We need a small electric parallel gripper with two jaws, for customers who handle small parts with light robot arms and have no compressed air at the wrist. Both jaws should close on a fixed centre, with 40 mm of total stroke in 0.6 s or less. Grip is 50 N at each jaw, settable from the controller, for parts up to 0.8 kg. It may have to hold at full grip for minutes. Position should repeat within 0.05 mm. Customers make their own fingers, up to 30 mm long, and grip at the tips. They also push sideways with 65 N, 20 mm below the finger face, and press parts home with 200 N through both fingers.

Keep it within 85 x 35 x 115 mm without the cable, and aim for 360 g. It bolts to existing adapter plates by either broad side or a narrow one: four M3 screws at 24 x 30 mm, with two 2.5 mm pins 24 mm apart on the middle line. Existing fingers have two M3 screws 13 mm apart and two 2 mm pins 6 mm apart, square to the screws. The arm's tool port gives 24 V DC, 0.4 A continuous and 0.85 A peak. We get one cable for power, Modbus RTU over RS-485, two inputs and two outputs. The cells are dry and indoors; IP40 is enough.

Plan on 1,500 a year at a build cost under €300. We're a machining shop with three-axis mills and a small grinder. There's no budget for die-casting tools, moulds have to be simple ones without slides, and two people do the assembly.

The designer's answer:

**What the fingers do to the guide**

The grip is the smaller problem. At 50 N per jaw, two contacts hold 0.8 kg against gravity plus 1 g of acceleration with a friction coefficient of 0.8 x 19.6 / (2 x 50) = 0.16. The harder load is the lever. Finger tips 30 mm below the finger face are 43.5 mm below the middle of the guide, so full grip tips each jaw with 50 x 0.0435 = 2.2 N m. The 65 N side load, 33.5 mm below the same point, twists it by another 2.2 N m. Long sliders and a stiff guide therefore come first.

**Two long sliders in a short housing**

With both jaws in one track, an 85 mm housing less 40 mm of stroke leaves about 22 mm per slider. Side by side, each slider can be 51 mm long over its end plates in a housing of 72.5 mm, and it never leaves the housing. Each jaw is L-shaped, with a foot 21 mm wide, so both fingers still work on the centre line. The feet stand 50 mm apart when open and 10 mm when closed; the fingers bridge the rest.

**Rollers, because the motor current is the force sensor**

A load cell in each jaw would cost money and need moving wires. Motor current can set the force instead, if friction is low and steady. A plain slide fails here: tipping presses its ends with 2.2 N m / 51 mm = 43 N each, and at a friction of 0.15 that eats 13 of the 50 N.

Each jaw runs on three rows of crossed 1.5 mm rollers, two against the wall and one against a centre rail. The cages are bought, fifteen rollers each. Catalogue rails are too thick for 4.5 mm walls, so we grind our own raceways at 60 HRC. The worst roller should see about 64 N at rated load and 72 N at peak torque against its 153 N static rating, an estimate still to be tested.

The housing is 6061 aluminium with steel rails let in. Its channel section holds about 20.7 cm³ before the smaller cuts: 56 g in aluminium, 162 g in steel.

**Taking out the play**

The rear wall rail is a gib, with eight M2 set screws behind it. They press all six roller rows, through the still loose centre rail, against the front rail with about 100 N. The centre rail has no dowels, so it finds its own line before it is tightened. Slow retaining compound then sets behind the wall rails. This takes a dial gauge and some time, but it spares us matched grinding of five parts.

**One pinion between two racks**

A left-and-right-hand screw would hold its grip without power. But a thread that locks passes on less than half the power: of the motor's 6 W (16 mN m at 3,600 rpm), 3 W at two jaws moving at 33 mm/s is 45 N each at best. It also lies along the jaws' travel, so an upright motor would need a bevel stage. A pinion between two facing racks has neither fault: the motor stands upright above it, and the jaws must move equally.

- Force: two racks at 50 N on a 4 mm pitch radius need 0.4 N m. The motor gives 16 mN m at 0.4 A; through 40:1 at an assumed 70% that is 0.45 N m, where 36:1 would give just 0.40. The controller limits the motor to 0.76 A, which keeps the peak at 0.85 N m for the teeth and the guide.
- Speed: 3,600 rpm / 40 = 90 rpm, or 38 mm/s at each rack. The 20 mm per jaw takes 0.53 s.
- Teeth: module 0.5 over 4.3 mm of shared width gives 50 / (4.3 x 0.5 x 0.3) = 78 MPa at the root, and about 165 MPa at peak torque. Pinion and racks are case-hardened 16MnCr5.

With equal grip the two racks' forces on the pinion cancel. A 686 bearing in the roof carries what is left when a part sits off centre. One bore in the motor flange lines up this bearing and the reducer's pilot.

A headed 2 mm pin in a slot of each slider ends the travel both ways. The gripper homes against the open stop.

**A body cut from a bar**

The body is a hollow 6063 extrusion, 50 x 30 mm, cut to 69 mm. That is about 104 m of profile a year, enough to justify a simple die, and it saves milling a deep cavity. Ribs and corner posts give the M3 threads their 4 mm of depth, where the wall alone has 1.6 mm. The same profile forms the slots for the drive board, which stands beside the motor; laid flat, its 63 mm would not fit the body.

The cap, housing, jaws and rails are milled on three axes. Only the encoder spacer, light window and cable boss are moulded, in tools without slides.

**Sensing, power and the cable**

A ring magnet on the motor's rear shaft faces an angle sensor. At 14 bits, one count is 25.1 mm / (40 x 16,384), far below a micrometre at the jaw, so gear play decides the repeatability. Each mesh has 0.08 mm of play, which grip force takes up from one side.

The drive board is to hold the motor bridge, RS-485 and the inputs and outputs; these circuits and the angle sensor aren't in the model yet. A thermistor in the winding guards long holds. One eight-core shielded cable enters through a moulded boss, and two aluminium halves clamp its tail inside the body. No wire moves with the jaws.

**Building it and opening it again**

1. Dowel the body to the housing and screw it on from inside the channel. Lay in the wall rails and hang the centre rail loosely.
2. Run in each jaw with its rack, end plates and cages. Drop in the stop pins, close the jaws, set the gib and tighten the centre rail through the empty body. Screws at the wall ends then close the grooves through which the rollers came in.
3. Build the drive on the bench. With the jaws open, lower its pinion between the racks and screw it down.
4. Fit the light window, cable, drive board and plugs, then the cap.

For service, the cap gives access to every plug. The drive lifts out after the board, the cable clamp and the cable, because its flange reaches under them. Then the stop pins and the screws at the wall ends come out, and the jaws can leave the housing.

**Check against the brief**

- Stroke 40 mm: met, 20 mm per jaw between stops.
- Grip 50 N per jaw: to be tested. The calculation gives 0.45 N m / (2 x 4 mm) = 56 N at 0.4 A. A reduction of 36:1 would give just 50 N, with nothing left for roller drag or an efficiency under 70%; the 6 N more cover an efficiency down to 63%, or as much drag. In short holds more current can make up for a further loss, in long ones it can't.
- Part of 0.8 kg: met if the grip reaches its 50 N and finger friction 0.16, at 1 g of extra acceleration. That leaves nothing against slipping: for the usual factor of two, a finger drawing, which has still to be made, must call for rubber-faced tips with a friction of at least 0.32.
- Time 0.6 s: met by calculation, 0.53 s at 40:1, which leaves 0.07 s for the ramp; the 11 g rotor needs under 1 mN m for it.
- Repeatability 0.05 mm: to be tested under grip; missed without it, as each jaw can float by its 0.08 mm of play. That needs a spring on the racks; a closer mesh alone would leave the reducer's play.
- Finger loads of 50, 65 and 200 N: to be tested. The weak places are the housing's walls behind the rails, 2.5 mm thick at the front and 2.35 mm at the gib.
- Minutes at full grip: to be tested; the controller cuts the current if the winding gets hot.
- Size within 85 x 35 x 115 mm: met without the brake, 74.7 x 30 x 103.5 mm over the screw heads, and 76.4 mm long over the cable boss. The brake may add 11.5 mm of height at most; whether one that short holds enough is still to be checked.
- Mass 360 g: missed. Body and cap 103, guide 100, drive 90, jaws 100, electronics and cable parts 17 make about 410 g. The long steel jaws must get lighter and stay stiff, unless the buyer accepts the excess: can the customers' arms carry these 50 g more, plus a brake?
- Adapter and finger patterns: met, M3 at 24 x 30 mm with 2.5 mm pins 24 mm apart, and M3 13 mm apart with 2 mm pins 6 mm apart. On the narrow sides a plate must end above the guide, which stands out by 11.25 mm, and on the cable side it must also clear the boss; whether the existing plates do is still to be asked.
- Supply and signals: one cable has cores for all of them, but the firmware for Modbus RTU and the grip setting is still to be written. The limits of 0.4 A and 0.85 A peak aren't shown to hold: at full voltage the motor alone takes 0.4 A and 0.76 A, the board at least 0.014 A and the two outputs up to 0.14 A. Whatever the brake draws must come out of the same current; the total has to be worked out, and the controller must limit it.
- IP40: to be tested on the closed body; missed in the guide, which is open below and at its ends. Only the jaws' lips shield the teeth. Covers would have to travel with the jaws; is IP40 on the body alone enough in these dry cells?
- Cost €300: not costed. The extruded body, bought gearmotor and cages, and force control without a load cell serve it; setting the gib by hand and the brake work against it. Prices, and the hours to grind and, with two people, assemble 1,500 a year, have to be worked out.

Two more weaknesses remain. Holding a part without power is missed: the grip relaxes and may drop its part when power fails or the controller cuts the current to a hot winding. The motor needs a power-off brake of at least 0.85 N m / 40 = 21.3 mN m that sets before the motor's current stops, for which the drive board needs a short power reserve when the supply fails; it costs height, mass and supply current, and the grip it keeps must be tested. Its place on the rear shaft with the encoder's magnet, its current and the size of the reserve have to be worked out. Until then a trial cell where that is a hazard must keep people clear of a part that falls or flies off: even in fingers that hold by shape it can push the unpowered jaws open, and keeping the 24 V on doesn't prevent the cut. And a 25 K warm-up opens the housing by about 25 mm x 25 K x 12 µm/m/K = 7.5 µm, out of an estimated 12 µm of elastic preload. The guide has to be tested warm, and preloaded harder if it shows play.

**A grip that can still let go**

The model that follows has neither the brake nor the drive board's power reserve, and must not be released without both.

design.py (build123d, millimetres) builds the pieces and their assembly, and ends with product, the parts list, where each made piece names the folder of its shop programs. Its other words: bodies: what moves as one, the first standing still; joins: how the copies of a body hold; joints: a tree, each at 0 in the pose drawn; stops: copies that meet at the end of a range; couples: gears, screws, belts and cables; cables: drawn only; order: each copy with the way it comes from, and how far; show: about six seconds of the product at work; stands: false if it is held, hung or bolted down; mounted: what a wall, door or bench holds; planet: wheels on a carrier; carries: the load of its use; yearly: how many are made in a year; spec: the ratings, loads, sizes and flows of such a product; drives: what moves each axis; tools: tool points with their payload; unit: two parts of one bought reducer or screw. Part 1 of 2:

FILE: design.py
"""Electric parallel gripper, 40 mm stroke, 50 N: a brushless gearmotor turns one pinion between two racks on crossed rollers."""

from math import acos, cos, degrees, pi, radians, sin, sqrt, tan

from build123d import *


STROKE = 40
TRAVEL = STROKE / 2
EDGE = 0.4  # chamfer of the upright edges
LEAD_IN = 0.3

# Screws and pins: thread, clearance hole, head. Every screw is set with medium threadlocker.
M2, M2_CLEAR, M2_SUNK = 2, 2.2, 4.48
M25, M25_CLEAR, M25_SUNK = 2.5, 2.9, 5.6
M3 = 3
HEAD_BORE, HEAD_BORE_DEPTH = 4.8, 2.7  # for ISO 4762 M2.5
SINK = 0.1  # countersunk heads lie this far under the face
DOWEL, DOWEL_L = 2, 8
PIN_FREE = 2.02  # the m6 dowels are driven into H7 holes in the guide housing, and slip into their mates
STOP_HEAD, STOP_HEAD_H, STOP_L, STOP_THREAD = 4, 1.1, 4, 4.7

# Guide housing; heights from its underside
GUIDE_L, DEPTH, GUIDE_H = 72.5, 30, 20
CHANNEL_W, CHANNEL_H, CHANNEL_MOUTH = 21, 15, 1.5
RACE_Z = (4.5, 11.5)  # two rows of rollers against each wall
INNER_Z = sum(RACE_Z) / 2  # a third, midway, against the centre rail, whose raceways run out at its ends for the grinding wheel and the rollers
WALL_SCREW_Y = 12.9
FEED_W, FEED_DEPTH = 1.8, 0.9  # notches in the walls through which the rollers are fed in, and which the walls' stop screws then close
FRAME_SCREW = (21.7, 8)  # guide to body and cap to body
FRAME_DOWELS = ((22, 12), (-22, -12))
FRAME_THREAD = 6.5

# Crossed-roller guide
ROLLER_D, ROLLER_L, ROLLER_EDGE, ROLLER_PITCH, ROLLERS = 1.5, 1.4, 0.15, 2.5, 15  # 153 N static each; the rated loads ask 64 N of the worst, peak torque 72
RACE_GAP = 0.5  # between slider and rail, where the cage runs
VEE = ROLLER_D / sqrt(2) - RACE_GAP / 2  # depth of a 90 degree raceway
RELIEF_W, RELIEF = 0.4, 1  # slot at a raceway's root
ENTRY, ENTRY_L = 0.2, 2  # the rails' raceways are so much deeper at their ends, over this length
CAGE_L, CAGE_W, CAGE_T, CAGE_BAR, POCKET_PLAY = 38, 3.75, 0.3, 1.3, 0.03
RAIL_L, RAIL_H, RAIL_T, RAIL_EDGE = 54, 11, 2, 0.4
SEAT_L, SEAT_R, SEAT_ROOT, SEAT_PLAY = 49, 8, 0.5, 0.04  # a wall rail's pocket: flat length, end radius, radius at the wall's root, bond line

# The rear wall rail is the gib: its set screws close all six rows, through the slack centre rail, against the front one, to 100 N of preload
GIB_BACK_OFF, GIB_PITCH, GIB_SCREWS, GIB_SCREW_L = 0.15, 14, 4, 2.5

# Centre rail; it has no dowels, so that it finds its line between the jaws before it is screwed tight
CENTRE_L, CENTRE_W, CENTRE_H = 68, 4.5, 13
CENTRE_NOTCH = (13, 5.2)  # room for the pinion
CENTRE_SCREW_X, CENTRE_THREAD = (10.5, 20.5), 4.4
CENTRE_ARCH = (56, 3.5)  # lightens the underside

# Jaw; x from its outer end, heights from the slider's underside
JAW_DROP = 5.5
FOOT_L, FOOT_W, FOOT_H = 11.25, 21, 5
SLIDER_L = 51  # over both cage stops
SLIDER_H, LIP_H, LIP_Y, FLARE_Z, JAW_EDGE = 14.5, 1.5, 0.2, 0.9, 0.25
SLIDER_IN, SLIDER_OUT = CENTRE_W / 2 + RACE_GAP, CHANNEL_W / 2 - RACE_GAP
SLIDER_Y = (SLIDER_IN + SLIDER_OUT) / 2
PLATE_T, PLATE_OVER = 1, 0.25  # a cage stop covers each end of the slider, flush with the foot, and reaches to the middle of the cages
JAW_L, PLATE_W, PLATE_H = SLIDER_L - PLATE_T, SLIDER_OUT - SLIDER_IN + 2 * PLATE_OVER, SLIDER_H - LIP_H
FINGER_SCREWS, FINGER_DOWELS, FINGER_DOWEL_DEPTH = 13, 6, 3
STOP_PIN_X, STOP_PIN_Y, STOP_PIN_L, STOP_PIN_HEAD, STOP_PIN_HEAD_H = -7, 7.25, 7, 3.5, 2
STOP_SLOT_L, STOP_SLOT_W, STOP_SLOT_R, STOP_SLOT_Y, STOP_SLOT_DEPTH = TRAVEL + DOWEL + 0.1, 3.6, 1.1, 6.6, 1.8
STOP_SLOT_X = GUIDE_L / 2 + STOP_PIN_X - TRAVEL / 2

# Rack and pinion
MODULE, TEETH, PRESSURE_ANGLE, SHIFT, BACKLASH = 0.5, 16, 20, 0.1, 0.04
PITCH_R, TOOTH_PITCH = MODULE * TEETH / 2, pi * MODULE
RACK_L, RACK_W, RACK_T, RACK_R, RACK_PLAY, RACK_GAPS = 32, 4.5, 2.5, 1.6, 0.04, 19
RACK_X = GUIDE_L / 2 - 6 * TOOTH_PITCH  # its middle, from the jaw's outer end; a gap faces the pinion's axis with the jaw open
RACK_Y = PITCH_R + SHIFT * MODULE
RACK_TIP, PINION_TIP = RACK_Y - MODULE, RACK_Y + MODULE
PINION_W, PINION_LEAD_IN, COLLAR_D, COLLAR_H = 4.6, 0.5, 6.7, 1
BEARING_BORE, BEARING_D, BEARING_W = 6, 13, 5  # 686
BEARING_INNER, BEARING_OUTER = 8.2, 8.3  # where its two rings part; balls and shields go with the outer one
BEARING_PROUD, BEARING_CLEAR = 0.8, 11.5
HUB_D = BEARING_BORE + 0.005  # k5

# Gearmotor, its flange and its encoder
MOTOR_D, MOTOR_L, REDUCER_L, STAGE_RATIO = 22, 28, 21, 19 / 3
PILOT_H, PILOT_RECESS, REDUCER_PCD, REDUCER_THREAD = 3, 10, 18.5, 5
SHAFT_D, SHAFT_FLAT, SHAFT_L, SHAFT_PLAY = 4, 1.5, 13.5, 0.03
RING_D, FRONT_T, CARRIER_T, PLANET_W, STAGE_GAP = 18, 6, 2, 4.5, 0.4
SUN_D = RING_D / (STAGE_RATIO - 1)
ROTOR_SHAFT, ROTOR_D, END_SHIELD = 2, 10, 4
REAR_PILOT_D, REAR_PILOT_H, REAR_SCREWS = 11, 0.8, 17
LEAD_OUT, LEAD_OUT_SIZE, MOTOR_LEADS = (-8.9, -1.5), (1.8, 6.5, 1.5), 5  # three phases and the thermistor in the winding
FLANGE_D, FLANGE_L, FLANGE_W, FLANGE_T, FLANGE_R = 25, 37, 17, 4, 3
FLANGE_SCREW, FLANGE_PIN_D, FLANGE_PIN_DEPTH = (14.8, 4.8), STOP_PIN_HEAD + 0.2, STOP_PIN_HEAD_H + 0.2
MAGNET_D, MAGNET_H, MAGNET_LIFT = 6, 2.5, 1.2
SPACER_D, SPACER_BORE, SPACER_BOSS, SPACER_H, DRAFT = 14.4, REAR_PILOT_D + 0.2, 5.6, 6, 1
ENCODER_BOARD, ENCODER_R, ENCODER_T, ENCODER_SOCKET_X, THERMISTOR_SOCKET_X = (14, 23), 3, 1, 3.8, -3.8

# Body; heights from its underside
BODY_W, BODY_H = 50, 69
HOLE_SPAN, HOLE_ROW, HOLE_PITCH = 24, 34.5, 15
MOUNT_THREAD, MOUNT_DOWEL, MOUNT_SLOT, MOUNT_DOWEL_DEPTH = 4, 2.5, 3.2, 3
LIGHT_D, LIGHT_Z, LIGHT_SUNK = 4, 56, 0.8
CABLE_Z = 57
WALL, RIB_W, RIB_DEPTH, POST_Y = 1.6, 4.8, 5.8, 5.8
CARD_Y, CARD_PLAY, CARD_MOUTH, CARD_MOUTH_Y = 12, 0.3, 3, 11.5  # slots for the drive board
TOP_ROOM, TOP_ROOM_DEPTH = (38, 24), 9
REBATE, REBATE_DEPTH, POCKET_R = (39, 27), 2, 2.5

# Relief on the broad faces, as its right half
RELIEF_DEPTH, LINE_W, LINE_R = 0.25, 0.6, 1.5
LINE = ((0, 50.4), (3, 50.4), (6.7, 46.7), (6.7, 8), (12.2, 2.5), (23.6, 2.5))
BRACKET = ((6.9, 65.4), (19, 65.4), (21.7, 62.7), (21.7, 32.7), (20, 31), (20, 62), (18.6, 63.4), (8.9, 63.4))
BRACKET_TIP = ((21.7, 31.4), (21.7, 29.5), (20, 27.8), (20, 29.7))
SLASH, SLASH_PITCH = ((2.9, 65.4), (3.8, 65.4), (5.8, 63.4), (4.9, 63.4)), 2

# Cap
CAP_H, CAP_EDGE = 9, 0.2
CAP_TOP, CAP_ROOM, CAP_BAY, SPIGOT_H, SPIGOT_PLAY = 1.5, (36, 24), (46.8, 9.4), 1.6, 0.1

# Cable, boss and light window
CABLE_D, CABLE_R, CABLE_DROP = 7.5, 9.5, 30
BOSS_D, BOSS_L = 13, 14
BOSS_NECK, BOSS_NECK_R, BOSS_NECK_L, BOSS_TAIL_D, BOSS_TAIL_END = 9.5, 2.5, 5, 9.3, 11.8
CLAMP_L, CLAMP_W, CLAMP_H, CLAMP_BORE, CLAMP_PLAY = 26.6, 5, 6, 8.5, 0.1  # two like halves squeeze the boss's tail and the jacket in it
CLAMP_SPAN, CLAMP_THREAD = 22.4, 4.7
LUG_D, LUG_T, LUG_BARREL, LUG_BARREL_L, LUG_L = 4.2, 0.5, 2, 3.5, 7
LIGHT_FLANGE, LIGHT_FLANGE_T, LIGHT_STEM, LIGHT_STEM_L, LIGHT_PLAY = 6, 1.2, 2.6, 1.6, 0.15

# Drive board and its plugs
BOARD_W, BOARD_L, BOARD_R, BOARD_T = 26.2, 63, 0.5, 1.6
BOARD_GAP = 1.2  # to the corner posts; the bridge loses 0.5 W at most, which the board's planes spread
GH = dict(pitch=1.25, ends=4.5, high=4.25, deep=4.05)  # JST GH
SH = dict(pitch=1, ends=3, high=2.9, deep=4.25)  # JST SH
CABLE_SOCKET_Y, MOTOR_SOCKET_Y, ENCODER_WAYS = 4.2, -7.3, 7
SOCKET_INSET, PLUG_PROUD, PLUG_GRIP = 0.8, 2, 0.02

# Places in the product
POST_X = BODY_W / 2 - RIB_DEPTH
BOARD_BACK = BOARD_GAP - POST_X
BOARD_FRONT = BOARD_BACK + BOARD_T
GUIDE_Z = JAW_DROP
ROOF_Z = GUIDE_Z + CHANNEL_H
BODY_Z = GUIDE_Z + GUIDE_H
CAP_Z = BODY_Z + BODY_H
BEARING_Z = BODY_Z + BEARING_PROUD - BEARING_W
PINION_Z = BEARING_Z - COLLAR_H - PINION_W
REDUCER_Z = BODY_Z + FLANGE_T
MOTOR_Z = REDUCER_Z + REDUCER_L
MOTOR_TOP = MOTOR_Z + MOTOR_L
ENCODER_Z = MOTOR_TOP + SPACER_H
MOUTH_Z = REDUCER_Z + BOARD_L - SOCKET_INSET
CAGE_X = -GUIDE_L / 2 + SLIDER_L / 2 + TRAVEL / 4
STAGE_H = CARRIER_T + PLANET_W + STAGE_GAP
STOP_PINS = ((STOP_PIN_X, STOP_PIN_Y), (-STOP_PIN_X, -STOP_PIN_Y))
GIB_PLACES = [((k - (GIB_SCREWS - 1) / 2) * GIB_PITCH, z) for k in range(GIB_SCREWS) for z in RACE_Z]
CARD_MOUTHS = [(BOARD_FRONT - (BOARD_T + CARD_PLAY) / 2, way * CARD_MOUTH_Y) for way in (1, -1)]
CLAMP_X = POST_X - CLAMP_W / 2
CLAMP_SCREWS = [(CLAMP_X, way * CLAMP_SPAN / 2) for way in (1, -1)]

ON_BASE = (Align.CENTER, Align.CENTER, Align.MIN)
HANGING = (Align.CENTER, Align.CENTER, Align.MAX)


def corners(x, y):
    return [(x, y), (-x, y), (-x, -y), (x, -y)]


def both(*xs):
    return [(way * x, 0) for x in xs for way in (1, -1)]


def mirrored(points):
    return [(-x, y) for x, y in reversed(points)]


def raceway(face, z, into):
    """Section of a V raceway with the slot at its root, sunk from y = face toward the side that into gives."""
    root, half = VEE - RELIEF_W / 2, RELIEF_W / 2
    upper = [(-0.1, VEE + 0.1), (root, half), (RELIEF, half)]
    points = [(face + into * u, z + v) for u, v in upper + [(u, -v) for u, v in reversed(upper)]]
    return points if into < 0 else points[::-1]


def entries(length, face, z, into):
    """The wedges that open a rail's raceway at both ends, so that the rollers run in."""
    deep = VEE + ENTRY
    with BuildPart() as wedges:
        for end in (1, -1):
            with BuildSketch(Plane.YZ.offset(end * length / 2)):
                Polygon((face + into * deep, z), (face, z + into * deep), (face, z - into * deep), align=None)
            slope = Vector(-end * ENTRY_L, -into * ENTRY, 0)
            extrude(amount=2 * slope.length, dir=slope.normalized())
    return wedges.part


def end_planes(x0, x1):
    """The two end faces of a bar along X; on both, the plane's x is the piece's y times the sign that comes with it."""
    return [(Plane((x0, 0, 0), x_dir=(0, -1, 0), z_dir=(-1, 0, 0)), -1), (Plane((x1, 0, 0), x_dir=(0, 1, 0), z_dir=(1, 0, 0)), 1)]


def body_room_corners():
    """The rear half of the extrusion's hollow, as x, y and corner radius: post, card slot and rib on the light's side; on the cable's, rib and post are one, for the clamp's screw."""
    inner, rib_in, rib_out, rib_tip = DEPTH / 2 - WALL, (HOLE_SPAN - RIB_W) / 2, (HOLE_SPAN + RIB_W) / 2, DEPTH / 2 - RIB_DEPTH
    card_in, card_out = -BOARD_FRONT, -BOARD_BACK + CARD_PLAY
    rib, post = [(rib_in, inner, 1.2), (rib_in, rib_tip, 1.2)], [(POST_X, POST_Y, 1.5), (BODY_W / 2 - WALL, POST_Y, 0.8)]
    card = [(rib_out, rib_tip, 1.2), (rib_out, CARD_Y, 0.8), (card_in, CARD_Y, 0.4), (card_in, inner, 0.4), (card_out, inner, 0.4), (card_out, CARD_Y, 0.4), (POST_X, CARD_Y, 0.4)]
    return [(-x, y, r) for x, y, r in reversed(rib + card + post)] + rib + [(POST_X, rib_tip, 1.2)] + post


def body_room():
    half = body_room_corners()
    ring = half + [(x, -y, r) for x, y, r in reversed(half)]
    with BuildSketch() as room:
        Polygon(*[(x, y) for x, y, _ in reversed(ring)], align=None)
        for radius in sorted({r for *_, r in ring}):
            spots = [Vector(x, y) for x, y, r in ring if r == radius]
            fillet([v for v in room.vertices() if any((Vector(v) - s).length < 1e-4 for s in spots)], radius)
    return room.sketch


def relief_pattern():
    """The line and the two slashed brackets that are sunk into each broad face."""
    with BuildSketch() as pattern:
        with BuildLine():
            FilletPolyline(*mirrored(LINE[1:]), *LINE[1:], radius=LINE_R)
            offset(amount=LINE_W / 2)
        make_face()
        for outline in (BRACKET, BRACKET_TIP, SLASH, [(x + SLASH_PITCH, y) for x, y in SLASH]):
            Polygon(*reversed(outline), align=None)
            Polygon(*reversed(mirrored(outline)), align=None)
    return pattern.sketch


def body_face(turn):
    """A side face of the body, x to the right and y up; turn 0 is the front, 270 has the light, 90 the cable."""
    reach = BODY_W / 2 if turn % 180 else DEPTH / 2
    return Plane(Rot(0, 0, turn) * Plane.XZ.offset(reach).location)


def make_body():
    room, pattern = body_room(), relief_pattern()
    with BuildPart() as body:
        Box(BODY_W, DEPTH, BODY_H, align=ON_BASE)
        chamfer(body.edges().filter_by(Axis.Z), EDGE)
        extrude(room, BODY_H, dir=(0, 0, 1), mode=Mode.SUBTRACT)
        for size, depth in ((TOP_ROOM, TOP_ROOM_DEPTH), (REBATE, REBATE_DEPTH)):
            with BuildSketch(Plane.XY.offset(BODY_H)):
                RectangleRounded(*size, POCKET_R)
            extrude(amount=-depth, mode=Mode.SUBTRACT)
        with Locations((0, 0, BODY_H - REBATE_DEPTH)), Locations(*CARD_MOUTHS):
            Cone(0, CARD_MOUTH / 2, CARD_MOUTH / 2, align=HANGING, mode=Mode.SUBTRACT)
        with BuildSketch(Plane.XY.offset(CABLE_Z - CLAMP_H)), Locations((CLAMP_X, 0)):  # seat of the cable clamp
            SlotOverall(CLAMP_L + 2 * CLAMP_PLAY, CLAMP_W + 2 * CLAMP_PLAY, rotation=90)
        extrude(amount=BODY_H, mode=Mode.SUBTRACT)
        with Locations(Plane.XY.offset(CABLE_Z - CLAMP_H)), Locations(*CLAMP_SCREWS):
            Hole(M2 / 2, CLAMP_THREAD)
        for turn in (0, 90, 180, 270):  # the rear and cable faces repeat the pattern
            face = body_face(turn)
            with Locations(face):
                with Locations((0, HOLE_ROW)), GridLocations(HOLE_SPAN, 2 * HOLE_PITCH, 2, 2):
                    CounterSinkHole(M3 / 2, M3 / 2 + 0.1, MOUNT_THREAD, 90)
                with Locations((HOLE_SPAN / 2, HOLE_ROW)):
                    CounterSinkHole(MOUNT_DOWEL / 2, MOUNT_DOWEL / 2 + LEAD_IN, MOUNT_DOWEL_DEPTH + 1, 90)
            with BuildSketch(face), Locations((-HOLE_SPAN / 2, HOLE_ROW)):
                SlotOverall(MOUNT_SLOT, MOUNT_DOWEL)
            extrude(amount=-MOUNT_DOWEL_DEPTH, mode=Mode.SUBTRACT)
            with BuildSketch(face), Locations((-HOLE_SPAN / 2, HOLE_ROW)):
                SlotOverall(MOUNT_SLOT + 2 * LEAD_IN, MOUNT_DOWEL + 2 * LEAD_IN)
            extrude(amount=-LEAD_IN, taper=45, mode=Mode.SUBTRACT)
        for turn in (0, 180):
            with BuildSketch(body_face(turn)):
                add(pattern)
            extrude(amount=-RELIEF_DEPTH, taper=45, mode=Mode.SUBTRACT)
        with Locations(body_face(270)), Locations((0, LIGHT_Z)):
            Hole(LIGHT_D / 2, WALL + 1)
        for grow, depth, taper in ((0, WALL + 0.5, 0), (LEAD_IN, LEAD_IN, 45)):  # square, so that the cable can't twist
            with BuildSketch(body_face(90)), Locations((0, CABLE_Z)):
                RectangleRounded(BOSS_NECK + 2 * grow, BOSS_NECK + 2 * grow, BOSS_NECK_R + grow)
            extrude(amount=-depth, taper=taper, mode=Mode.SUBTRACT)
        for end in (Plane.XY.offset(BODY_H), Plane.XY.reverse()):
            with Locations(end), Locations(*corners(*FRAME_SCREW)):
                Hole(M25 / 2, FRAME_THREAD)
        with Locations(*[Location((x, y, 0), (180, 0, 0)) for x, y in FRAME_DOWELS]):
            CounterSinkHole(PIN_FREE / 2, DOWEL / 2 + LEAD_IN, DOWEL_L / 2 + 0.5, 90)
    return body.part


def make_cap():
    with BuildPart() as cap:
        Box(BODY_W, DEPTH, CAP_H, align=ON_BASE)
        chamfer(cap.edges().filter_by(Axis.Z), EDGE)
        chamfer(cap.edges().group_by(Axis.Z)[-1], CAP_EDGE)
        with BuildSketch():  # the spigot also keeps the drive board in its slots
            RectangleRounded(REBATE[0] - SPIGOT_PLAY, REBATE[1] - SPIGOT_PLAY, POCKET_R)
        extrude(amount=-SPIGOT_H)
        chamfer(cap.edges().group_by(Axis.Z)[0], LEAD_IN)
        with BuildSketch(Plane.XY.offset(CAP_H - CAP_TOP)):
            RectangleRounded(*CAP_ROOM, POCKET_R + 0.5)
            RectangleRounded(*CAP_BAY, POCKET_R + 0.5)
        extrude(amount=-(CAP_H + REBATE_DEPTH), mode=Mode.SUBTRACT)
        with Locations(Plane.XY.offset(CAP_H)), Locations(*corners(*FRAME_SCREW)):
            CounterBoreHole(M25_CLEAR / 2, HEAD_BORE / 2, HEAD_BORE_DEPTH)
    return cap.part


def rail_seat():
    """The room of a wall rail, about the axis of its end radii."""
    with BuildPart() as seat:
        with BuildSketch():
            SlotCenterToCenter(SEAT_L, 2 * SEAT_R)
        extrude(amount=RAIL_H / 2 + SEAT_PLAY, both=True)
        fillet(seat.edges().group_by(Axis.Z)[-1], SEAT_ROOT)
    return seat.part


def make_guide_housing():
    roof, mouth = GUIDE_H - CHANNEL_H, CHANNEL_W / 2 + CHANNEL_MOUTH
    seat, seat_y = rail_seat(), CHANNEL_W / 2 + RAIL_T - SEAT_R
    with BuildPart() as guide:
        with BuildSketch() as walls:
            with GridLocations(0, (DEPTH + CHANNEL_W) / 2, 1, 2):
                Rectangle(GUIDE_L, (DEPTH - CHANNEL_W) / 2)
            chamfer(walls.vertices(), EDGE)
        extrude(amount=CHANNEL_H)
        with BuildSketch(Plane.XY.offset(CHANNEL_H)) as top:
            Rectangle(GUIDE_L, DEPTH)
            chamfer(top.vertices(), EDGE)
        extrude(amount=roof)
        with BuildSketch(Plane.YZ):
            Trapezoid(2 * mouth, CHANNEL_MOUTH, 45, align=(Align.CENTER, Align.MIN))
        extrude(amount=GUIDE_L, both=True, mode=Mode.SUBTRACT)
        with Locations((0, seat_y + GIB_BACK_OFF, INNER_Z), (0, -seat_y, INNER_Z)):
            add(seat, mode=Mode.SUBTRACT)
        with Locations(*[Location((x, DEPTH / 2, z), (-90, 0, 0)) for x, z in GIB_PLACES]):
            Hole(M2 / 2, (DEPTH - CHANNEL_W) / 2)
        with Locations(*[(0, 0, z) for z in RACE_Z]):
            Box(GUIDE_L, CHANNEL_W + 2 * FEED_DEPTH, FEED_W, mode=Mode.SUBTRACT)
        for end, _ in end_planes(-GUIDE_L / 2, GUIDE_L / 2):
            with Locations(end), Locations(*[(way * WALL_SCREW_Y, z) for way in (1, -1) for z in RACE_Z]):
                Hole(M2 / 2, STOP_THREAD)
        with Locations(Plane.XY.offset(GUIDE_H)):
            CounterBoreHole(BEARING_CLEAR / 2, BEARING_D / 2, BEARING_W - BEARING_PROUD, roof + 1)
            with Locations((0, 0, -LEAD_IN)):
                Cone(BEARING_D / 2, BEARING_D / 2 + LEAD_IN, LEAD_IN, align=ON_BASE, mode=Mode.SUBTRACT)
            with Locations(*both(*CENTRE_SCREW_X)):
                CounterBoreHole(M25_CLEAR / 2, HEAD_BORE / 2, HEAD_BORE_DEPTH, roof + 1)
            with Locations(*corners(*FLANGE_SCREW)):
                Hole(M25 / 2, roof + 1)
            with Locations(*STOP_PINS):
                CounterSinkHole(PIN_FREE / 2, DOWEL / 2 + LEAD_IN, roof + 1, 90)
            with Locations(*FRAME_DOWELS):
                CounterSinkHole(DOWEL / 2, DOWEL / 2 + LEAD_IN, DOWEL_L / 2, 90)
        with Locations(*[Location((x, y, CHANNEL_H), (180, 0, 0)) for x, y in corners(*FRAME_SCREW)]):
            CounterBoreHole(M25_CLEAR / 2, HEAD_BORE / 2, HEAD_BORE_DEPTH, roof + 1)
    return guide.part


def make_wall_rail():
    """Origin in the middle of the raceway face; the rounded back corners key it lengthwise in its seat."""
    races = [z - INNER_Z for z in RACE_Z]
    wedges = [entries(RAIL_L, 0, z, 1) for z in races]
    with BuildPart() as rail:
        with BuildSketch(), Locations((0, RAIL_T - SEAT_R)):
            SlotCenterToCenter(SEAT_L - 2 * SEAT_PLAY, 2 * SEAT_R)
        extrude(amount=RAIL_H / 2, both=True)
        chamfer(rail.edges().group_by(Axis.Z)[-1], RAIL_EDGE)
        Box(RAIL_L, RAIL_H, RAIL_H, align=(Align.CENTER, Align.MIN, Align.CENTER), mode=Mode.INTERSECT)
        with BuildSketch(Plane.YZ):
            for z in races:
                Polygon(*raceway(0, z, 1), align=None)
        extrude(amount=RAIL_L, both=True, mode=Mode.SUBTRACT)
        add(wedges, mode=Mode.SUBTRACT)
    return rail.part


def make_centre_rail():
    """Origin in the middle of the face that lies against the roof."""
    races = [(way * CENTRE_W / 2, INNER_Z - CHANNEL_H, -way) for way in (1, -1)]
    wedges = [entries(CENTRE_L, *race) for race in races]
    with BuildPart() as rail:
        Box(CENTRE_L, CENTRE_W, CENTRE_H, align=HANGING)
        chamfer(rail.edges().filter_by(Axis.Z), EDGE)
        with BuildSketch(Plane.YZ):
            for race in races:
                Polygon(*raceway(*race), align=None)
        extrude(amount=CENTRE_L, both=True, mode=Mode.SUBTRACT)
        add(wedges, mode=Mode.SUBTRACT)
        with BuildSketch(Plane.XZ):
            RectangleRounded(CENTRE_NOTCH[0], 2 * CENTRE_NOTCH[1], 1)
            with Locations((0, -CENTRE_H)):
                RectangleRounded(CENTRE_ARCH[0], 2 * CENTRE_ARCH[1], 1)
        extrude(amount=CENTRE_W, both=True, mode=Mode.SUBTRACT)
        with Locations(*both(*CENTRE_SCREW_X)):
            Hole(M25 / 2, CENTRE_THREAD)
    return rail.part


def jaw_section():
    """The jaw seen from its inner end: slider, lip and foot."""
    foot_top, step = FOOT_H - JAW_DROP, FOOT_W / 2 - SLIDER_OUT
    return [(-FOOT_W / 2, -JAW_DROP), (FOOT_W / 2, -JAW_DROP), (FOOT_W / 2, FLARE_Z - step), (SLIDER_OUT, FLARE_Z), (SLIDER_OUT, SLIDER_H), (SLIDER_IN, SLIDER_H), (SLIDER_IN, LIP_H),
            (LIP_Y, LIP_H), (LIP_Y, foot_top), (-FOOT_W / 2, foot_top)]


def rack_gap():
    """One gap of the rack, about x = 0: both tips, then both root corners."""
    mouth, root = (TOOTH_PITCH / 4 + BACKLASH / 2 + k * MODULE * tan(radians(PRESSURE_ANGLE)) for k in (1, -1.25))
    return [(-mouth, RACK_TIP), (mouth, RACK_TIP), (root, RACK_Y + 1.25 * MODULE), (-root, RACK_Y + 1.25 * MODULE)]


def make_rack():
    """Origin under the middle gap, on the gripper's centre line. It is bonded into a pocket of the jaw, whose ends take the thrust."""
    with BuildPart() as rack:
        with BuildSketch() as plan:
            with Locations((0, RACK_TIP)):
                Rectangle(RACK_L, RACK_T, align=(Align.CENTER, Align.MIN))
            fillet(plan.vertices().group_by(Axis.Y)[-1], RACK_R)
            with GridLocations(TOOTH_PITCH, 0, RACK_GAPS, 1):
                Polygon(*rack_gap(), align=None, mode=Mode.SUBTRACT)
        extrude(amount=RACK_W)
    return rack.part


def make_jaw():
    with BuildPart() as jaw:
        with BuildSketch(Plane.YZ):
            Polygon(*jaw_section(), align=None)
        extrude(amount=FOOT_L)
        with BuildSketch(Plane.YZ.offset(FOOT_L)):
            Polygon(*jaw_section(), align=None)
            Rectangle(FOOT_W, SLIDER_H, align=(Align.CENTER, Align.MIN), mode=Mode.INTERSECT)
        extrude(amount=JAW_L - FOOT_L)
        chamfer([e for e in jaw.edges().filter_by(Axis.Z) if e.center().Y < 0], JAW_EDGE)
        with Locations((0, 0, LIP_H)):  # seat of the outer cage stop
            Box(PLATE_T, FOOT_W, SLIDER_H, align=(Align.MIN, Align.CENTER, Align.MIN), mode=Mode.SUBTRACT)
        with BuildSketch(Plane.YZ):
            for z in RACE_Z:
                Polygon(*raceway(SLIDER_OUT, z, -1), align=None)
            Polygon(*raceway(SLIDER_IN, INNER_Z, 1), align=None)
        extrude(amount=JAW_L, mode=Mode.SUBTRACT)
        with BuildSketch(Plane.XY.offset(SLIDER_H)), Locations((RACK_X, 0)):  # pocket of the rack
            RectangleRounded(RACK_L + 2 * RACK_PLAY, 2 * (RACK_TIP + RACK_T), RACK_R)
        extrude(amount=-RACK_W, mode=Mode.SUBTRACT)
        with BuildSketch(Plane.XY.offset(SLIDER_H)), Locations((STOP_SLOT_X, STOP_SLOT_Y)):
            RectangleRounded(STOP_SLOT_L, STOP_SLOT_W, STOP_SLOT_R)
        extrude(amount=-STOP_SLOT_DEPTH, mode=Mode.SUBTRACT)
        for end, way in end_planes(PLATE_T, JAW_L):
            with Locations(end), Locations(*[(way * SLIDER_Y, z) for z in RACE_Z]):
                Hole(M2 / 2, STOP_THREAD - PLATE_T)
        with Locations(Location((FOOT_L / 2, 0, -JAW_DROP), (180, 0, 0))):  # finger face
            with GridLocations(0, FINGER_SCREWS, 1, 2):
                CounterSinkHole(M3 / 2, M3 / 2 + 0.1, FOOT_H, 90)
            with GridLocations(FINGER_DOWELS, 0, 2, 1):
                CounterSinkHole(DOWEL / 2, DOWEL / 2 + LEAD_IN, FINGER_DOWEL_DEPTH, 90)
    return jaw.part


def make_cage_stop():
    """Origin in the middle of the face that lies against the slider; y runs up. A cage that has crept meets it end on, and is pushed back."""
    with BuildPart() as plate:
        Box(PLATE_W, PLATE_H, PLATE_T, align=ON_BASE)
        chamfer(plate.edges().filter_by(Axis.Y).group_by(Axis.Z)[-1], JAW_EDGE)
        with Locations(*[(0, z - INNER_Z, PLATE_T) for z in RACE_Z]):
            Hole(M2_CLEAR / 2)
    return plate.part


def roller_places():
    """Along the cage, each roller square to the one before."""
    return [Pos((k - (ROLLERS - 1) / 2) * ROLLER_PITCH, 0, 0) * Rot(45 if k % 2 else -45, 0, 0) for k in range(ROLLERS)]


def make_cage():
    """A square bar that runs in the raceways, with two wings in the XY plane. Each pocket wraps its roller's flanks and chamfers, and so keeps it in and at its angle."""
    pocket = make_roller(POCKET_PLAY)
    with BuildPart() as cage:
        Box(CAGE_L, CAGE_W, CAGE_T)
        Box(CAGE_L, CAGE_BAR, CAGE_BAR, rotation=(45, 0, 0))
        with Locations(*roller_places()):
            add(pocket, mode=Mode.SUBTRACT)
    return cage.part


def make_roller(play=0):
    with BuildPart() as roller:
        Cylinder(ROLLER_D / 2 + play, ROLLER_L + 2 * play)
        chamfer(roller.edges().filter_by(GeomType.CIRCLE), ROLLER_EDGE + play)
    return roller.part


def gear_outline():
    """Involute teeth, the first one on +X."""
    alpha, tip, root = radians(PRESSURE_ANGLE), PINION_TIP, RACK_Y - 1.25 * MODULE
    base = PITCH_R * cos(alpha)

    def half_angle(r):
        pressure = acos(min(base / r, 1))
        return (TOOTH_PITCH / 2 + 2 * SHIFT * MODULE * tan(alpha) - BACKLASH) / (2 * PITCH_R) + tan(alpha) - alpha - tan(pressure) + pressure

    def at(r, angle):
        return r * cos(angle), r * sin(angle)

    radii = [base + (tip - base) * (k / 5) ** 1.5 for k in range(6)]
    with BuildSketch() as gear:
        with BuildLine():
            for k in range(TEETH):
                middle, step = 2 * pi * k / TEETH, 2 * pi / TEETH
                Spline(*[at(r, middle - half_angle(r)) for r in radii])
                Line(at(tip, middle - half_angle(tip)), at(tip, middle + half_angle(tip)))
                Spline(*[at(r, middle + half_angle(r)) for r in reversed(radii)])
                a, b, fillet_r = middle + half_angle(base), middle + step - half_angle(base), root + 0.3 * MODULE
                Line(at(base, a), at(fillet_r, a))
                ThreePointArc(at(fillet_r, a), at(root, middle + step / 2), at(fillet_r, b))
                Line(at(fillet_r, b), at(base, b))
        make_face()
    return gear.sketch


def shaft_section(play=0):
    with BuildSketch() as section:
        Circle((SHAFT_D + play) / 2)
        with Locations((SHAFT_FLAT + play / 2, 0)):
            Rectangle(SHAFT_D, SHAFT_D, align=(Align.MIN, Align.CENTER), mode=Mode.SUBTRACT)
    return section.sketch


def make_pinion():
    teeth, bore, tip = gear_outline(), shaft_section(SHAFT_PLAY), PINION_TIP
    length = PINION_W + COLLAR_H + BEARING_W
    with BuildPart() as pinion:
        extrude(teeth, PINION_W, dir=(0, 0, 1))
        with BuildSketch(Plane.XZ):  # the teeth's ends are chamfered to slide into the racks
            Polygon((tip - PINION_LEAD_IN, 0), (tip + PINION_LEAD_IN, 0), (tip + PINION_LEAD_IN, 2 * PINION_LEAD_IN), align=None)
        revolve(axis=Axis.Z, mode=Mode.SUBTRACT)
        with Locations((0, 0, PINION_W)):
            Cylinder(COLLAR_D / 2, COLLAR_H, align=ON_BASE)
            Cylinder(HUB_D / 2, COLLAR_H + BEARING_W, align=ON_BASE)
        chamfer(pinion.edges().group_by(Axis.Z)[-1], LEAD_IN)
        extrude(bore, length, dir=(0, 0, 1), mode=Mode.SUBTRACT)
    return pinion.part


def make_motor_flange():
    with BuildPart() as flange:
        with BuildSketch():
            Circle(FLANGE_D / 2)
            RectangleRounded(FLANGE_L, FLANGE_W, FLANGE_R)
        extrude(amount=FLANGE_T)
        fillet([e for e in flange.edges().filter_by(Axis.Z) if abs(Vector(e.center().X, e.center().Y).length - FLANGE_D / 2) < 0.01], FLANGE_R + 0.5)
        with Locations(Plane.XY.offset(FLANGE_T)):
            CounterSinkHole(BEARING_D / 2, BEARING_D / 2 + LEAD_IN, None, 90)  # one bore lines up the reducer's pilot and the bearing
            with Locations(*corners(*FLANGE_SCREW)):
                CounterSinkHole(M25_CLEAR / 2, M25_SUNK / 2 + SINK, None, 90)
        with Locations(*[Location((x, y, 0), (180, 0, 0)) for x, y in STOP_PINS]):  # blind: they clock the flange and keep the stop pins down
            CounterSinkHole(FLANGE_PIN_D / 2, FLANGE_PIN_D / 2 + LEAD_IN, FLANGE_PIN_DEPTH, 90)
        with Locations(Plane.XY.reverse()), PolarLocations(REDUCER_PCD / 2, 4):
            CounterSinkHole(M2_CLEAR / 2, M2_SUNK / 2 + SINK, None, 90)
    return flange.part


def make_reducer_case():
    with BuildPart() as case:
        Cylinder(MOTOR_D / 2, REDUCER_L, align=ON_BASE)
        Cylinder(BEARING_D / 2 - 0.01, PILOT_H, align=HANGING)
        chamfer(case.edges().group_by(Axis.Z)[0], LEAD_IN)
        with Locations((0, 0, -PILOT_H)):
            Hole(PILOT_RECESS / 2, 0.5)
        with Locations(Plane.XY.offset(REDUCER_L)):
            CounterBoreHole(SHAFT_D / 2 + 0.02, RING_D / 2, REDUCER_L - FRONT_T)
        with Locations(Plane.XY.reverse()), PolarLocations(REDUCER_PCD / 2, 4):
            Hole(M2 / 2, REDUCER_THREAD)
    return case.part


def planet_carrier():
    """A carrier disc with three planets on it."""
    with BuildPart() as carrier:
        Cylinder(RING_D / 2 - 1, CARRIER_T, align=ON_BASE)
        with Locations((0, 0, CARRIER_T)), PolarLocations((RING_D + SUN_D) / 4, 3):
            Cylinder(1, STAGE_GAP, align=ON_BASE)
            with Locations((0, 0, STAGE_GAP)):
                Cylinder((RING_D - SUN_D) / 4 - 0.05, PLANET_W - STAGE_GAP, align=ON_BASE)
    return carrier.part


def make_reducer_output():
    carrier, section = planet_carrier(), shaft_section()
    with BuildPart() as output:
        with Locations((0, 0, FRONT_T + 0.05)):
            add(carrier)
            Cylinder(SHAFT_D / 2, FRONT_T + PILOT_H + 0.1, align=HANGING)
        extrude(section, SHAFT_L, dir=(0, 0, -1))
        chamfer(output.edges().group_by(Axis.Z)[0], LEAD_IN)
    return output.part


def make_reducer_stage():
    carrier = planet_carrier()
    with BuildPart() as stage:
        add(carrier)
        Cylinder(SUN_D / 2, PLANET_W + STAGE_GAP - 0.1, align=HANGING)
    return stage.part


def make_motor_stator():
    with BuildPart() as stator:
        Cylinder(MOTOR_D / 2, MOTOR_L, align=ON_BASE)
        chamfer(stator.edges().filter_by(GeomType.CIRCLE), LEAD_IN)
        with Locations((0, 0, MOTOR_L)):
            Cylinder(REAR_PILOT_D / 2, REAR_PILOT_H, align=ON_BASE)
            with Locations(LEAD_OUT):
                Box(*LEAD_OUT_SIZE, align=ON_BASE)
            with GridLocations(0, REAR_SCREWS, 1, 2):
                Hole(M2 / 2, END_SHIELD)
        with Locations((0, 0, END_SHIELD)):
            Cylinder(ROTOR_D / 2 + 0.4, MOTOR_L - 2 * END_SHIELD, align=ON_BASE, mode=Mode.SUBTRACT)
        Cylinder(ROTOR_SHAFT / 2 + 0.02, 2 * MOTOR_L, align=ON_BASE, mode=Mode.SUBTRACT)
    return stator.part


def make_motor_rotor():
    """Magnet, shaft and the first sun gear."""
    sun = REDUCER_L - FRONT_T - STAGE_H - CARRIER_T - 0.15
    with BuildPart() as rotor:
        Cylinder(ROTOR_SHAFT / 2, MOTOR_L + MAGNET_LIFT + MAGNET_H, align=ON_BASE)
        with Locations((0, 0, END_SHIELD + 0.05)):
            Cylinder(ROTOR_D / 2, MOTOR_L - 2 * END_SHIELD - 0.1, align=ON_BASE)
        Cylinder(ROTOR_SHAFT / 2, sun, align=HANGING)
        with Locations((0, 0, -sun)):
            Cylinder(SUN_D / 2, PLANET_W, align=ON_BASE)
    return rotor.part


def make_ring(bore, outside, width):
    with BuildPart() as ring:
        Cylinder(outside / 2, width, align=ON_BASE)
        Hole(bore / 2)
    return ring.part


def make_encoder_spacer():
    lean = SPACER_H * tan(radians(DRAFT))
    with BuildPart() as spacer:
        Cone(SPACER_D / 2, SPACER_D / 2 - lean, SPACER_H, align=ON_BASE)
        with GridLocations(0, REAR_SCREWS, 1, 2):
            Cone(SPACER_BOSS / 2, SPACER_BOSS / 2 - lean, SPACER_H, align=ON_BASE)
        fillet([e for e in spacer.edges() if e.geom_type not in (GeomType.CIRCLE, GeomType.LINE)], 1)
        with GridLocations(0, REAR_SCREWS, 1, 2):
            Cone(M2_CLEAR / 2 + lean, M2_CLEAR / 2, SPACER_H, align=ON_BASE, mode=Mode.SUBTRACT)
        Cone(SPACER_BORE / 2, SPACER_BORE / 2 - lean, SPACER_H, align=ON_BASE, mode=Mode.SUBTRACT)
    return spacer.part


def make_encoder_board():
    with BuildPart() as board:
        with BuildSketch():
            RectangleRounded(*ENCODER_BOARD, ENCODER_R)
            with GridLocations(0, REAR_SCREWS, 1, 2):
                Circle(M2_CLEAR / 2, mode=Mode.SUBTRACT)
        extrude(amount=ENCODER_T)
    return board.part


def make_drive_board():
    """Origin in the middle of the lower edge; the top side faces the motor."""
    with BuildPart() as board:
        with BuildSketch():
            RectangleRounded(BOARD_W, BOARD_L, BOARD_R, align=(Align.CENTER, Align.MIN))
        extrude(amount=BOARD_T)
    return board.part


def make_light_window():
    """Along Z, which points out of the body; origin on the face that lies against the wall."""
    with BuildPart() as window:
        Cylinder((LIGHT_D - LIGHT_PLAY) / 2, WALL - LIGHT_SUNK, align=ON_BASE)
        Cylinder(LIGHT_FLANGE / 2, LIGHT_FLANGE_T, align=HANGING)
        with Locations((0, 0, -LIGHT_FLANGE_T)):
            Cone(LIGHT_STEM / 2 - 0.1, LIGHT_STEM / 2, LIGHT_STEM_L, align=HANGING)
    return window.part


def make_cable_boss():
    """Along X, from the body's outer face: a square neck in the wall, and a round tail for the clamp."""
    with BuildPart() as boss:
        with BuildSketch(Plane.YZ):
            Circle(BOSS_D / 2)
        extrude(amount=BOSS_L)
        fillet(boss.edges().group_by(Axis.X)[-1], 0.5)
        with BuildSketch(Plane.YZ):
            RectangleRounded(BOSS_NECK, BOSS_NECK, BOSS_NECK_R)
        extrude(amount=-BOSS_NECK_L)
        with BuildSketch(Plane.YZ):
            Circle(BOSS_TAIL_D / 2)
        extrude(amount=-BOSS_TAIL_END)
        chamfer(boss.edges().group_by(Axis.X)[0], LEAD_IN)
        with Locations(Plane.YZ.offset(BOSS_L)):
            Hole(CABLE_D / 2)
    return boss.part


def make_cable_clamp():
    """The upper half; origin on the cable's axis, which runs along X."""
    with BuildPart() as clamp:
        with BuildSketch():
            SlotOverall(CLAMP_L, CLAMP_W, rotation=90)
        extrude(amount=CLAMP_H)
        for end, _ in end_planes(-CLAMP_W / 2, CLAMP_W / 2):
            with Locations(end):
                CounterSinkHole(CLAMP_BORE / 2, CLAMP_BORE / 2 + LEAD_IN, CLAMP_W, 90)
        with Locations(Plane.XY.offset(CLAMP_H)), GridLocations(0, CLAMP_SPAN, 1, 2):
            Hole(M2_CLEAR / 2)
    return clamp.part


def make_shield_lug():
    """Origin under the eye; the barrel points to -Y."""
    with BuildPart() as lug:
        with BuildSketch():
            Circle(LUG_D / 2)
            Rectangle(LUG_BARREL, LUG_L, align=(Align.CENTER, Align.MAX))
            Circle(M2_CLEAR / 2, mode=Mode.SUBTRACT)
        extrude(amount=LUG_T)
        with BuildSketch(Plane.XZ.offset(LUG_L)), Locations((0, LUG_BARREL / 2 + LUG_T / 2)):
            Circle(LUG_BARREL / 2)
        extrude(amount=-LUG_BARREL_L)
    return lug.part


JACKET_END = -BOSS_TAIL_END - 0.5


def make_cable():
    """The first stretch of the supply and bus cable, in the boss's coordinates."""
    with BuildPart() as cable:
        with BuildLine(Plane.XZ):
            Line((JACKET_END, 0), (BOSS_L, 0))
            RadiusArc((BOSS_L, 0), (BOSS_L + CABLE_R, -CABLE_R), CABLE_R)
            Line((BOSS_L + CABLE_R, -CABLE_R), (BOSS_L + CABLE_R, -CABLE_DROP))
        with BuildSketch(Plane.YZ.offset(JACKET_END)):
            Circle(CABLE_D / 2)
        sweep()
    return cable.part


def plug_section(ways, pitch, ends, high, grip=0):
    """The plug's body with the rib that keys it; x is the height over the board."""
    with BuildSketch() as section, Locations((high / 2, 0)):
        Rectangle(high - 1.4, (ways - 1) * pitch + ends - 1.6 + grip)
        with Locations((high / 2 - 0.7, 0)):
            Rectangle(0.6, pitch)
    return section.sketch


def make_socket(ways, pitch, ends, high, deep):
    """The mouth opens toward +Z at z = 0."""
    mouth = plug_section(ways, pitch, ends, high)
    with BuildPart() as socket:
        Box(high, (ways - 1) * pitch + ends, deep, align=(Align.MIN, Align.CENTER, Align.MAX))
        extrude(mouth, deep - 1, dir=(0, 0, -1), mode=Mode.SUBTRACT)
    return socket.part


def make_plug(ways, pitch, ends, high, deep):
    section = plug_section(ways, pitch, ends, high, PLUG_GRIP)
    with BuildPart() as plug:
        extrude(section, deep - 1, dir=(0, 0, -1))
        extrude(section, PLUG_PROUD, dir=(0, 0, 1))
    return plug.part


def make_stop_pin():
    """Origin under the head. It drops into the roof, and lifts out again to free its jaw."""
    with BuildPart() as pin:
        Cylinder(DOWEL / 2, STOP_PIN_L, align=HANGING)
        Cylinder(STOP_PIN_HEAD / 2, STOP_PIN_HEAD_H, align=ON_BASE)
        rims = pin.edges().filter_by(GeomType.CIRCLE).sort_by(Axis.Z)
        chamfer([rims[0], rims[-1]], 0.2)
    return pin.part


def make_dowel():
    with BuildPart() as dowel:
        Cylinder(DOWEL / 2, DOWEL_L, align=ON_BASE)
        chamfer(dowel.edges().filter_by(GeomType.CIRCLE), 0.2)
    return dowel.part


def make_cap_screw(d, length, head):
    """ISO 4762."""
    with BuildPart() as screw:
        Cylinder(head / 2, d, align=ON_BASE)
        chamfer(screw.edges().group_by(Axis.Z)[-1], d / 12)
        Cylinder(d / 2, length, align=HANGING)
        with BuildSketch(Plane.XY.offset(d)):
            RegularPolygon(0.39 * d, 6, major_radius=False)
        extrude(amount=-0.55 * d, mode=Mode.SUBTRACT)
    return screw.part


def make_sunk_screw(d, length, head):
    """ISO 10642."""
    with BuildPart() as screw:
        Cone(d / 2, head / 2, (head - d) / 2, align=HANGING)
        Cylinder(d / 2, length, align=HANGING)
        with BuildSketch():
            RegularPolygon(0.31 * d, 6, major_radius=False)
        extrude(amount=-0.44 * d, mode=Mode.SUBTRACT)
    return screw.part


def make_set_screw():
    """ISO 4026."""
    with BuildPart() as screw:
        Cylinder(M2 / 2, GIB_SCREW_L, align=HANGING)
        chamfer(screw.edges().group_by(Axis.Z)[0], M2 / 8)
        with BuildSketch():
            RegularPolygon(0.45, 6, major_radius=False)
        extrude(amount=-M2 / 2, mode=Mode.SUBTRACT)
    return screw.part


def make_stop_screw():
    with BuildPart() as screw:
        Cylinder(STOP_HEAD / 2, STOP_HEAD_H, align=ON_BASE)
        fillet(screw.edges().group_by(Axis.Z)[-1], 0.25)
        Cylinder(M2 / 2, STOP_L, align=HANGING)
        for plane in (Plane.XZ, Plane.YZ):
            with BuildSketch(plane):
                Polygon((-1.25, STOP_HEAD_H), (-0.35, 0.1), (0.35, 0.1), (1.25, STOP_HEAD_H), align=None)
            extrude(amount=0.2, both=True, mode=Mode.SUBTRACT)
    return screw.part


def ways_at(middle, ways, pitch):
    return [middle + (k - (ways - 1) / 2) * pitch for k in range(ways)]


def lead(d, colour, *way):
    return {"d": d, "finish": f"{colour} plastic", "through": [["frame", list(point), list(heading)] for point, heading in way]}


def arch(d, colour, start, end, top, r):
    """A lead that rises from start, runs level at the height top and drops into its plug at end."""
    run = Vector(end[0] - start[0], end[1] - start[1], 0)
    r, level = min(r, run.length / 2), run.normalized()
    a, b = Vector(start[0], start[1], top), Vector(end[0], end[1], top)
    crown = [(a + level * r, level)] + ([(b - level * r, level)] if run.length > 2 * r + 0.1 else [])
    return lead(d, colour, (start, UP), (a - Vector(0, 0, r), UP), *crown, (b - Vector(0, 0, r), DOWN), (end, DOWN))


def cable_core(k, colour):
    """One of the cable's eight cores, from the end of the jacket over the encoder to its plug."""
    y, angle = ways_at(CABLE_SOCKET_Y, 8, GH["pitch"])[-1 - k], radians((22.5 + 45 * (k // 2)) * (1 if k % 2 else -1))
    x0, y0, z0 = BODY_W / 2 + JACKET_END, 2 * cos(angle), BODY_Z + CABLE_Z + 2 * sin(angle)
    x1, top, r = BOARD_FRONT + GH["high"] / 2, PLUG_TOP + 4.5, 3
    rise = x0 - r - (1 - sin(angle)) / 2
    return lead(0.9, colour, ((x0, y0, z0), BACK), ((rise, y0, z0 + r), UP), ((rise, y0, top - r), UP), ((rise - r, y0, top), BACK), ((x1 + r, y, top), BACK),
                ((x1, y, top - r), DOWN), ((x1, y, PLUG_TOP), DOWN))


def drain_wire():
    """The shield's drain, from the end of the jacket over the clamp into its lug."""
    x0, z0, top, r = BODY_W / 2 + JACKET_END, BODY_Z + CABLE_Z + 3, BODY_Z + CABLE_Z + CLAMP_H + (LUG_T + LUG_BARREL) / 2, 2
    return lead(0.6, "green", ((x0, 0, z0), BACK), ((x0 - r, 0, (z0 + top) / 2), UP), ((x0, 0, top), AHEAD), ((CLAMP_X - r, 0, top), AHEAD), ((CLAMP_X, r, top), REAR),
                ((CLAMP_X, CLAMP_SPAN / 2 - LUG_L, top), REAR))

UP, DOWN, BACK, AHEAD, FRONT, REAR = (0, 0, 1), (0, 0, -1), (-1, 0, 0), (1, 0, 0), (0, -1, 0), (0, 1, 0)
PLUG_TOP = MOUTH_Z + PLUG_PROUD
ENCODER_MOUTH = ENCODER_Z + ENCODER_T + SH["deep"]
LEAD_STARTS = [(LEAD_OUT[0], y, MOTOR_TOP + LEAD_OUT_SIZE[2]) for y in ways_at(LEAD_OUT[1], MOTOR_LEADS, GH["pitch"])]

if __name__ == "__main__":
    jaw, wall_rail, cage, roller, stop_screw = make_jaw(), make_wall_rail(), make_cage(), make_roller(), make_stop_screw()
    rack, cage_stop, set_screw, dowel, stop_pin, clamp = make_rack(), make_cage_stop(), make_set_screw(), make_dowel(), make_stop_pin(), make_cable_clamp()
    rail_screw, body_screw, cap_screw = (make_cap_screw(M25, length, 4.5) for length in (6, 8, 12))
    encoder_screw, clamp_screw = (make_cap_screw(M2, length, 3.8) for length in (10, 16))
    sunk_screw, reducer_screw = make_sunk_screw(M25, 8, M25_SUNK), make_sunk_screw(M2, 8, M2_SUNK)
    encoder_socket, encoder_plug = make_socket(ENCODER_WAYS, **SH), make_plug(ENCODER_WAYS, **SH)

    sides = (Rot(0, 0, 0), Rot(0, 0, 180))  # jaw A in the rear track, jaw B in the front one
    flipped, outward, inward = Rot(180, 0, 0), Rot(0, -90, 0), Rot(0, 90, 0)
    rows = [Pos(CAGE_X, SLIDER_OUT + RACE_GAP / 2, GUIDE_Z + z) * Rot(90, 0, 0) for z in RACE_Z] + [Pos(CAGE_X, SLIDER_IN - RACE_GAP / 2, GUIDE_Z + INNER_Z) * Rot(-90, 0, 0)]
    cages = [side * row for side in sides for row in rows]
    slider_ends = (Pos(-GUIDE_L / 2, 0, 0) * outward, Pos(SLIDER_L - GUIDE_L / 2, 0, 0) * inward)
    clamp_place = Pos(CLAMP_X, 0, BODY_Z + CABLE_Z)
    board = Plane((BOARD_BACK, 0, REDUCER_Z), x_dir=(0, 1, 0), z_dir=(1, 0, 0)).location
    cable_way = Pos(BODY_W / 2, 0, BODY_Z + CABLE_Z)
    cable_mouth, motor_mouth = Pos(BOARD_FRONT, CABLE_SOCKET_Y, MOUTH_Z), Pos(BOARD_FRONT, MOTOR_SOCKET_Y, MOUTH_Z)
    encoder_mouths = (Pos(BOARD_BACK, 0, MOUTH_Z) * Rot(0, 0, 180), Pos(ENCODER_SOCKET_X - SH["high"] / 2, 0, ENCODER_MOUTH))
    thermistor_mouth = Pos(THERMISTOR_SOCKET_X + SH["high"] / 2, 0, ENCODER_MOUTH) * Rot(0, 0, 180)

    assembly = Compound(children=[
        Pos(0, 0, GUIDE_Z) * make_guide_housing(),  # Guide housing-1
        Pos(0, 0, BODY_Z) * make_body(),  # Body-1
        Pos(0, 0, CAP_Z) * make_cap(),  # Cap-1
        *[side * Pos(0, CHANNEL_W / 2, GUIDE_Z + INNER_Z) * wall_rail for side in sides],  # Wall rail
        *[Pos(x, CHANNEL_W / 2 + RAIL_T + GIB_SCREW_L, GUIDE_Z + z) * Rot(-90, 0, 0) * set_screw for x, z in GIB_PLACES],  # Gib screw
        Pos(0, 0, ROOF_Z) * make_centre_rail(),  # Centre rail-1
        *[side * Pos(-GUIDE_L / 2, 0, GUIDE_Z) * jaw for side in sides],  # Jaw
        *[side * Pos(RACK_X - GUIDE_L / 2, 0, GUIDE_Z + SLIDER_H - RACK_W) * rack for side in sides],  # Rack
        *[side * Pos(0, SLIDER_Y, GUIDE_Z + INNER_Z) * end * Pos(0, 0, -PLATE_T) * Rot(0, 0, 90) * cage_stop for side in sides for end in slider_ends],  # Cage stop
        *[place * cage for place in cages],  # Cage
        *[place * pocket * roller for place in cages for pocket in roller_places()],  # Roller
        *[side * Pos(0, SLIDER_Y, GUIDE_Z + z) * end * stop_screw for side in sides for end in slider_ends for z in RACE_Z],  # Stop screw
        *[side * Pos(-GUIDE_L / 2, way * WALL_SCREW_Y, GUIDE_Z + z) * outward * stop_screw for side in sides for way in (1, -1) for z in RACE_Z],  # Stop screw
        *[Pos(x, y, BODY_Z) * stop_pin for x, y in STOP_PINS],  # Stop pin
        *[Pos(x, y, BODY_Z - DOWEL_L / 2) * dowel for x, y in FRAME_DOWELS],  # Dowel
        *[Pos(x, y, BODY_Z - HEAD_BORE_DEPTH) * rail_screw for x, y in both(*CENTRE_SCREW_X)],  # Rail screw
        *[Pos(x, y, ROOF_Z + HEAD_BORE_DEPTH) * flipped * body_screw for x, y in corners(*FRAME_SCREW)],  # Body screw
        *[Pos(x, y, CAP_Z + CAP_H - HEAD_BORE_DEPTH) * cap_screw for x, y in corners(*FRAME_SCREW)],  # Cap screw
        Pos(0, 0, PINION_Z) * make_pinion(),  # Pinion-1
        Pos(0, 0, BEARING_Z) * make_ring(BEARING_BORE, BEARING_INNER, BEARING_W),  # Bearing inner ring-1
        Pos(0, 0, BEARING_Z) * make_ring(BEARING_OUTER, BEARING_D, BEARING_W),  # Bearing outer ring-1
        Pos(0, 0, BODY_Z) * make_motor_flange(),  # Motor flange-1
        *[Pos(x, y, REDUCER_Z - SINK) * sunk_screw for x, y in corners(*FLANGE_SCREW)],  # Flange screw
        *[Rot(0, 0, 90 * k) * Pos(REDUCER_PCD / 2, 0, BODY_Z + SINK) * flipped * reducer_screw for k in range(4)],  # Reducer screw
        Pos(0, 0, REDUCER_Z) * make_reducer_case(),  # Reducer case-1
        Pos(0, 0, REDUCER_Z) * make_reducer_output(),  # Reducer output-1
        Pos(0, 0, REDUCER_Z + FRONT_T + STAGE_H + 0.05) * make_reducer_stage(),  # Reducer first stage-1
        Pos(0, 0, MOTOR_Z) * make_motor_stator(),  # Motor stator-1
        Pos(0, 0, MOTOR_Z) * make_motor_rotor(),  # Motor rotor-1
        Pos(0, 0, MOTOR_TOP + MAGNET_LIFT) * make_ring(ROTOR_SHAFT + 0.04, MAGNET_D, MAGNET_H),  # Encoder magnet-1
        Pos(0, 0, MOTOR_TOP) * make_encoder_spacer(),  # Encoder spacer-1
        Pos(0, 0, ENCODER_Z) * make_encoder_board(),  # Encoder board-1
        *[Pos(0, way * REAR_SCREWS / 2, ENCODER_Z + ENCODER_T) * encoder_screw for way in (1, -1)],  # Encoder screw
        board * make_drive_board(),  # Drive board-1
        cable_mouth * make_socket(8, **GH),  # Cable socket-1
        cable_mouth * make_plug(8, **GH),  # Cable plug-1
        motor_mouth * make_socket(3, **GH),  # Motor socket-1
        motor_mouth * make_plug(3, **GH),  # Motor plug-1
        encoder_mouths[0] * encoder_socket,  # Encoder socket-1
        encoder_mouths[1] * encoder_socket,  # Sensor socket-1
        *[mouth * encoder_plug for mouth in encoder_mouths],  # Encoder plug
        thermistor_mouth * make_socket(2, **SH),  # Thermistor socket-1
        thermistor_mouth * make_plug(2, **SH),  # Thermistor plug-1
        Pos(WALL - BODY_W / 2, 0, BODY_Z + LIGHT_Z) * outward * make_light_window(),  # Light window-1
        cable_way * make_cable_boss(),  # Cable boss-1
        cable_way * make_cable(),  # Cable-1
        *[clamp_place * turn * clamp for turn in (flipped, Rot(0, 0, 0))],  # Cable clamp
        clamp_place * Pos(0, CLAMP_SPAN / 2, CLAMP_H) * make_shield_lug(),  # Shield lug-1
        clamp_place * Pos(0, CLAMP_SPAN / 2, CLAMP_H + LUG_T) * clamp_screw,  # Clamp screw-1
        clamp_place * Pos(0, -CLAMP_SPAN / 2, CLAMP_H) * clamp_screw,  # Clamp screw-2
    ])


def copies(name, first, last):
    return [f"{name}-{k}" for k in range(first, last + 1)]


def made(folder, material, finish):
    return {"folder": folder, "material": material, "finish": finish}


def bought(name, material, finish, grams, **more):
    return {"bought": name, "material": material, "finish": finish, "grams": grams, **more}


def tapped(places, z0, z1):
    return [{"male": False, "d": M2, "pitch": 0.4, "from": [x, y, z0], "to": [x, y, z1]} for x, y in places]


def loaded_jaw(k, outer, inner, wall, centre):
    """Jaw k gets its rack, its cage stops and, in grease, its three cages on the bench; it runs in from its outer end while the gib is backed off."""
    def cage(n, way):
        return {"put": [f"Cage-{n}", *copies("Roller", (n - 1) * ROLLERS + 1, n * ROLLERS)], "from": way, "travel": 5}

    return [{"group": f"jaw {k}", "steps": [
        {"put": [f"Jaw-{k}"]},
        {"put": [f"Rack-{k}"], "from": UP, "travel": 8},
        {"put": [f"Cage stop-{2 * k - 1}"], "from": outer, "travel": 5},
        {"put": copies("Stop screw", 4 * k - 3, 4 * k - 2), "from": outer, "travel": 6},
        {"put": [f"Cage stop-{2 * k}"], "from": inner, "travel": 5},
        {"put": copies("Stop screw", 4 * k - 1, 4 * k), "from": inner, "travel": 6},
        cage(3 * k - 2, wall), cage(3 * k - 1, wall), cage(3 * k, centre)]},
        {"put": [f"@jaw {k}"], "from": outer, "travel": 55}]


# 40 mN m an ampere: 16 mN m at 0.4 A, 30 at the controller's limit of 0.76 A; through 40:1, at 70% with the racks, that is 0.45 and 0.85 N m, and 0.4 N m is 50 N at each jaw.
GEARMOTOR = "brushless servo gearmotor 22 mm, 24 V 6 W, 16 mN m at 3600 rpm, 10k thermistor in the winding, with two-stage planetary gearbox 40:1"
ROLLER_CAGE = "crossed-roller cage 1.5 mm, pitch 2.5, acetal, with 15 captive rollers of 60 HRC"
GEARMOTOR_PARTS = ["Reducer case-1", "Reducer output-1", "Reducer first stage-1", "Motor stator-1", "Motor rotor-1"]
ROLLER_A, ROLLER_B = "Roller-1", f"Roller-{3 * ROLLERS + 1}"
ROLLER_X, ROLLER_Y = CAGE_X + roller_places()[0].position.X, SLIDER_OUT + RACE_GAP / 2
PINION_TURN = degrees(TRAVEL / PITCH_R)

product = {
    "name": "Electric parallel gripper, 40 mm stroke, 50 N",
    "yearly": 1500,
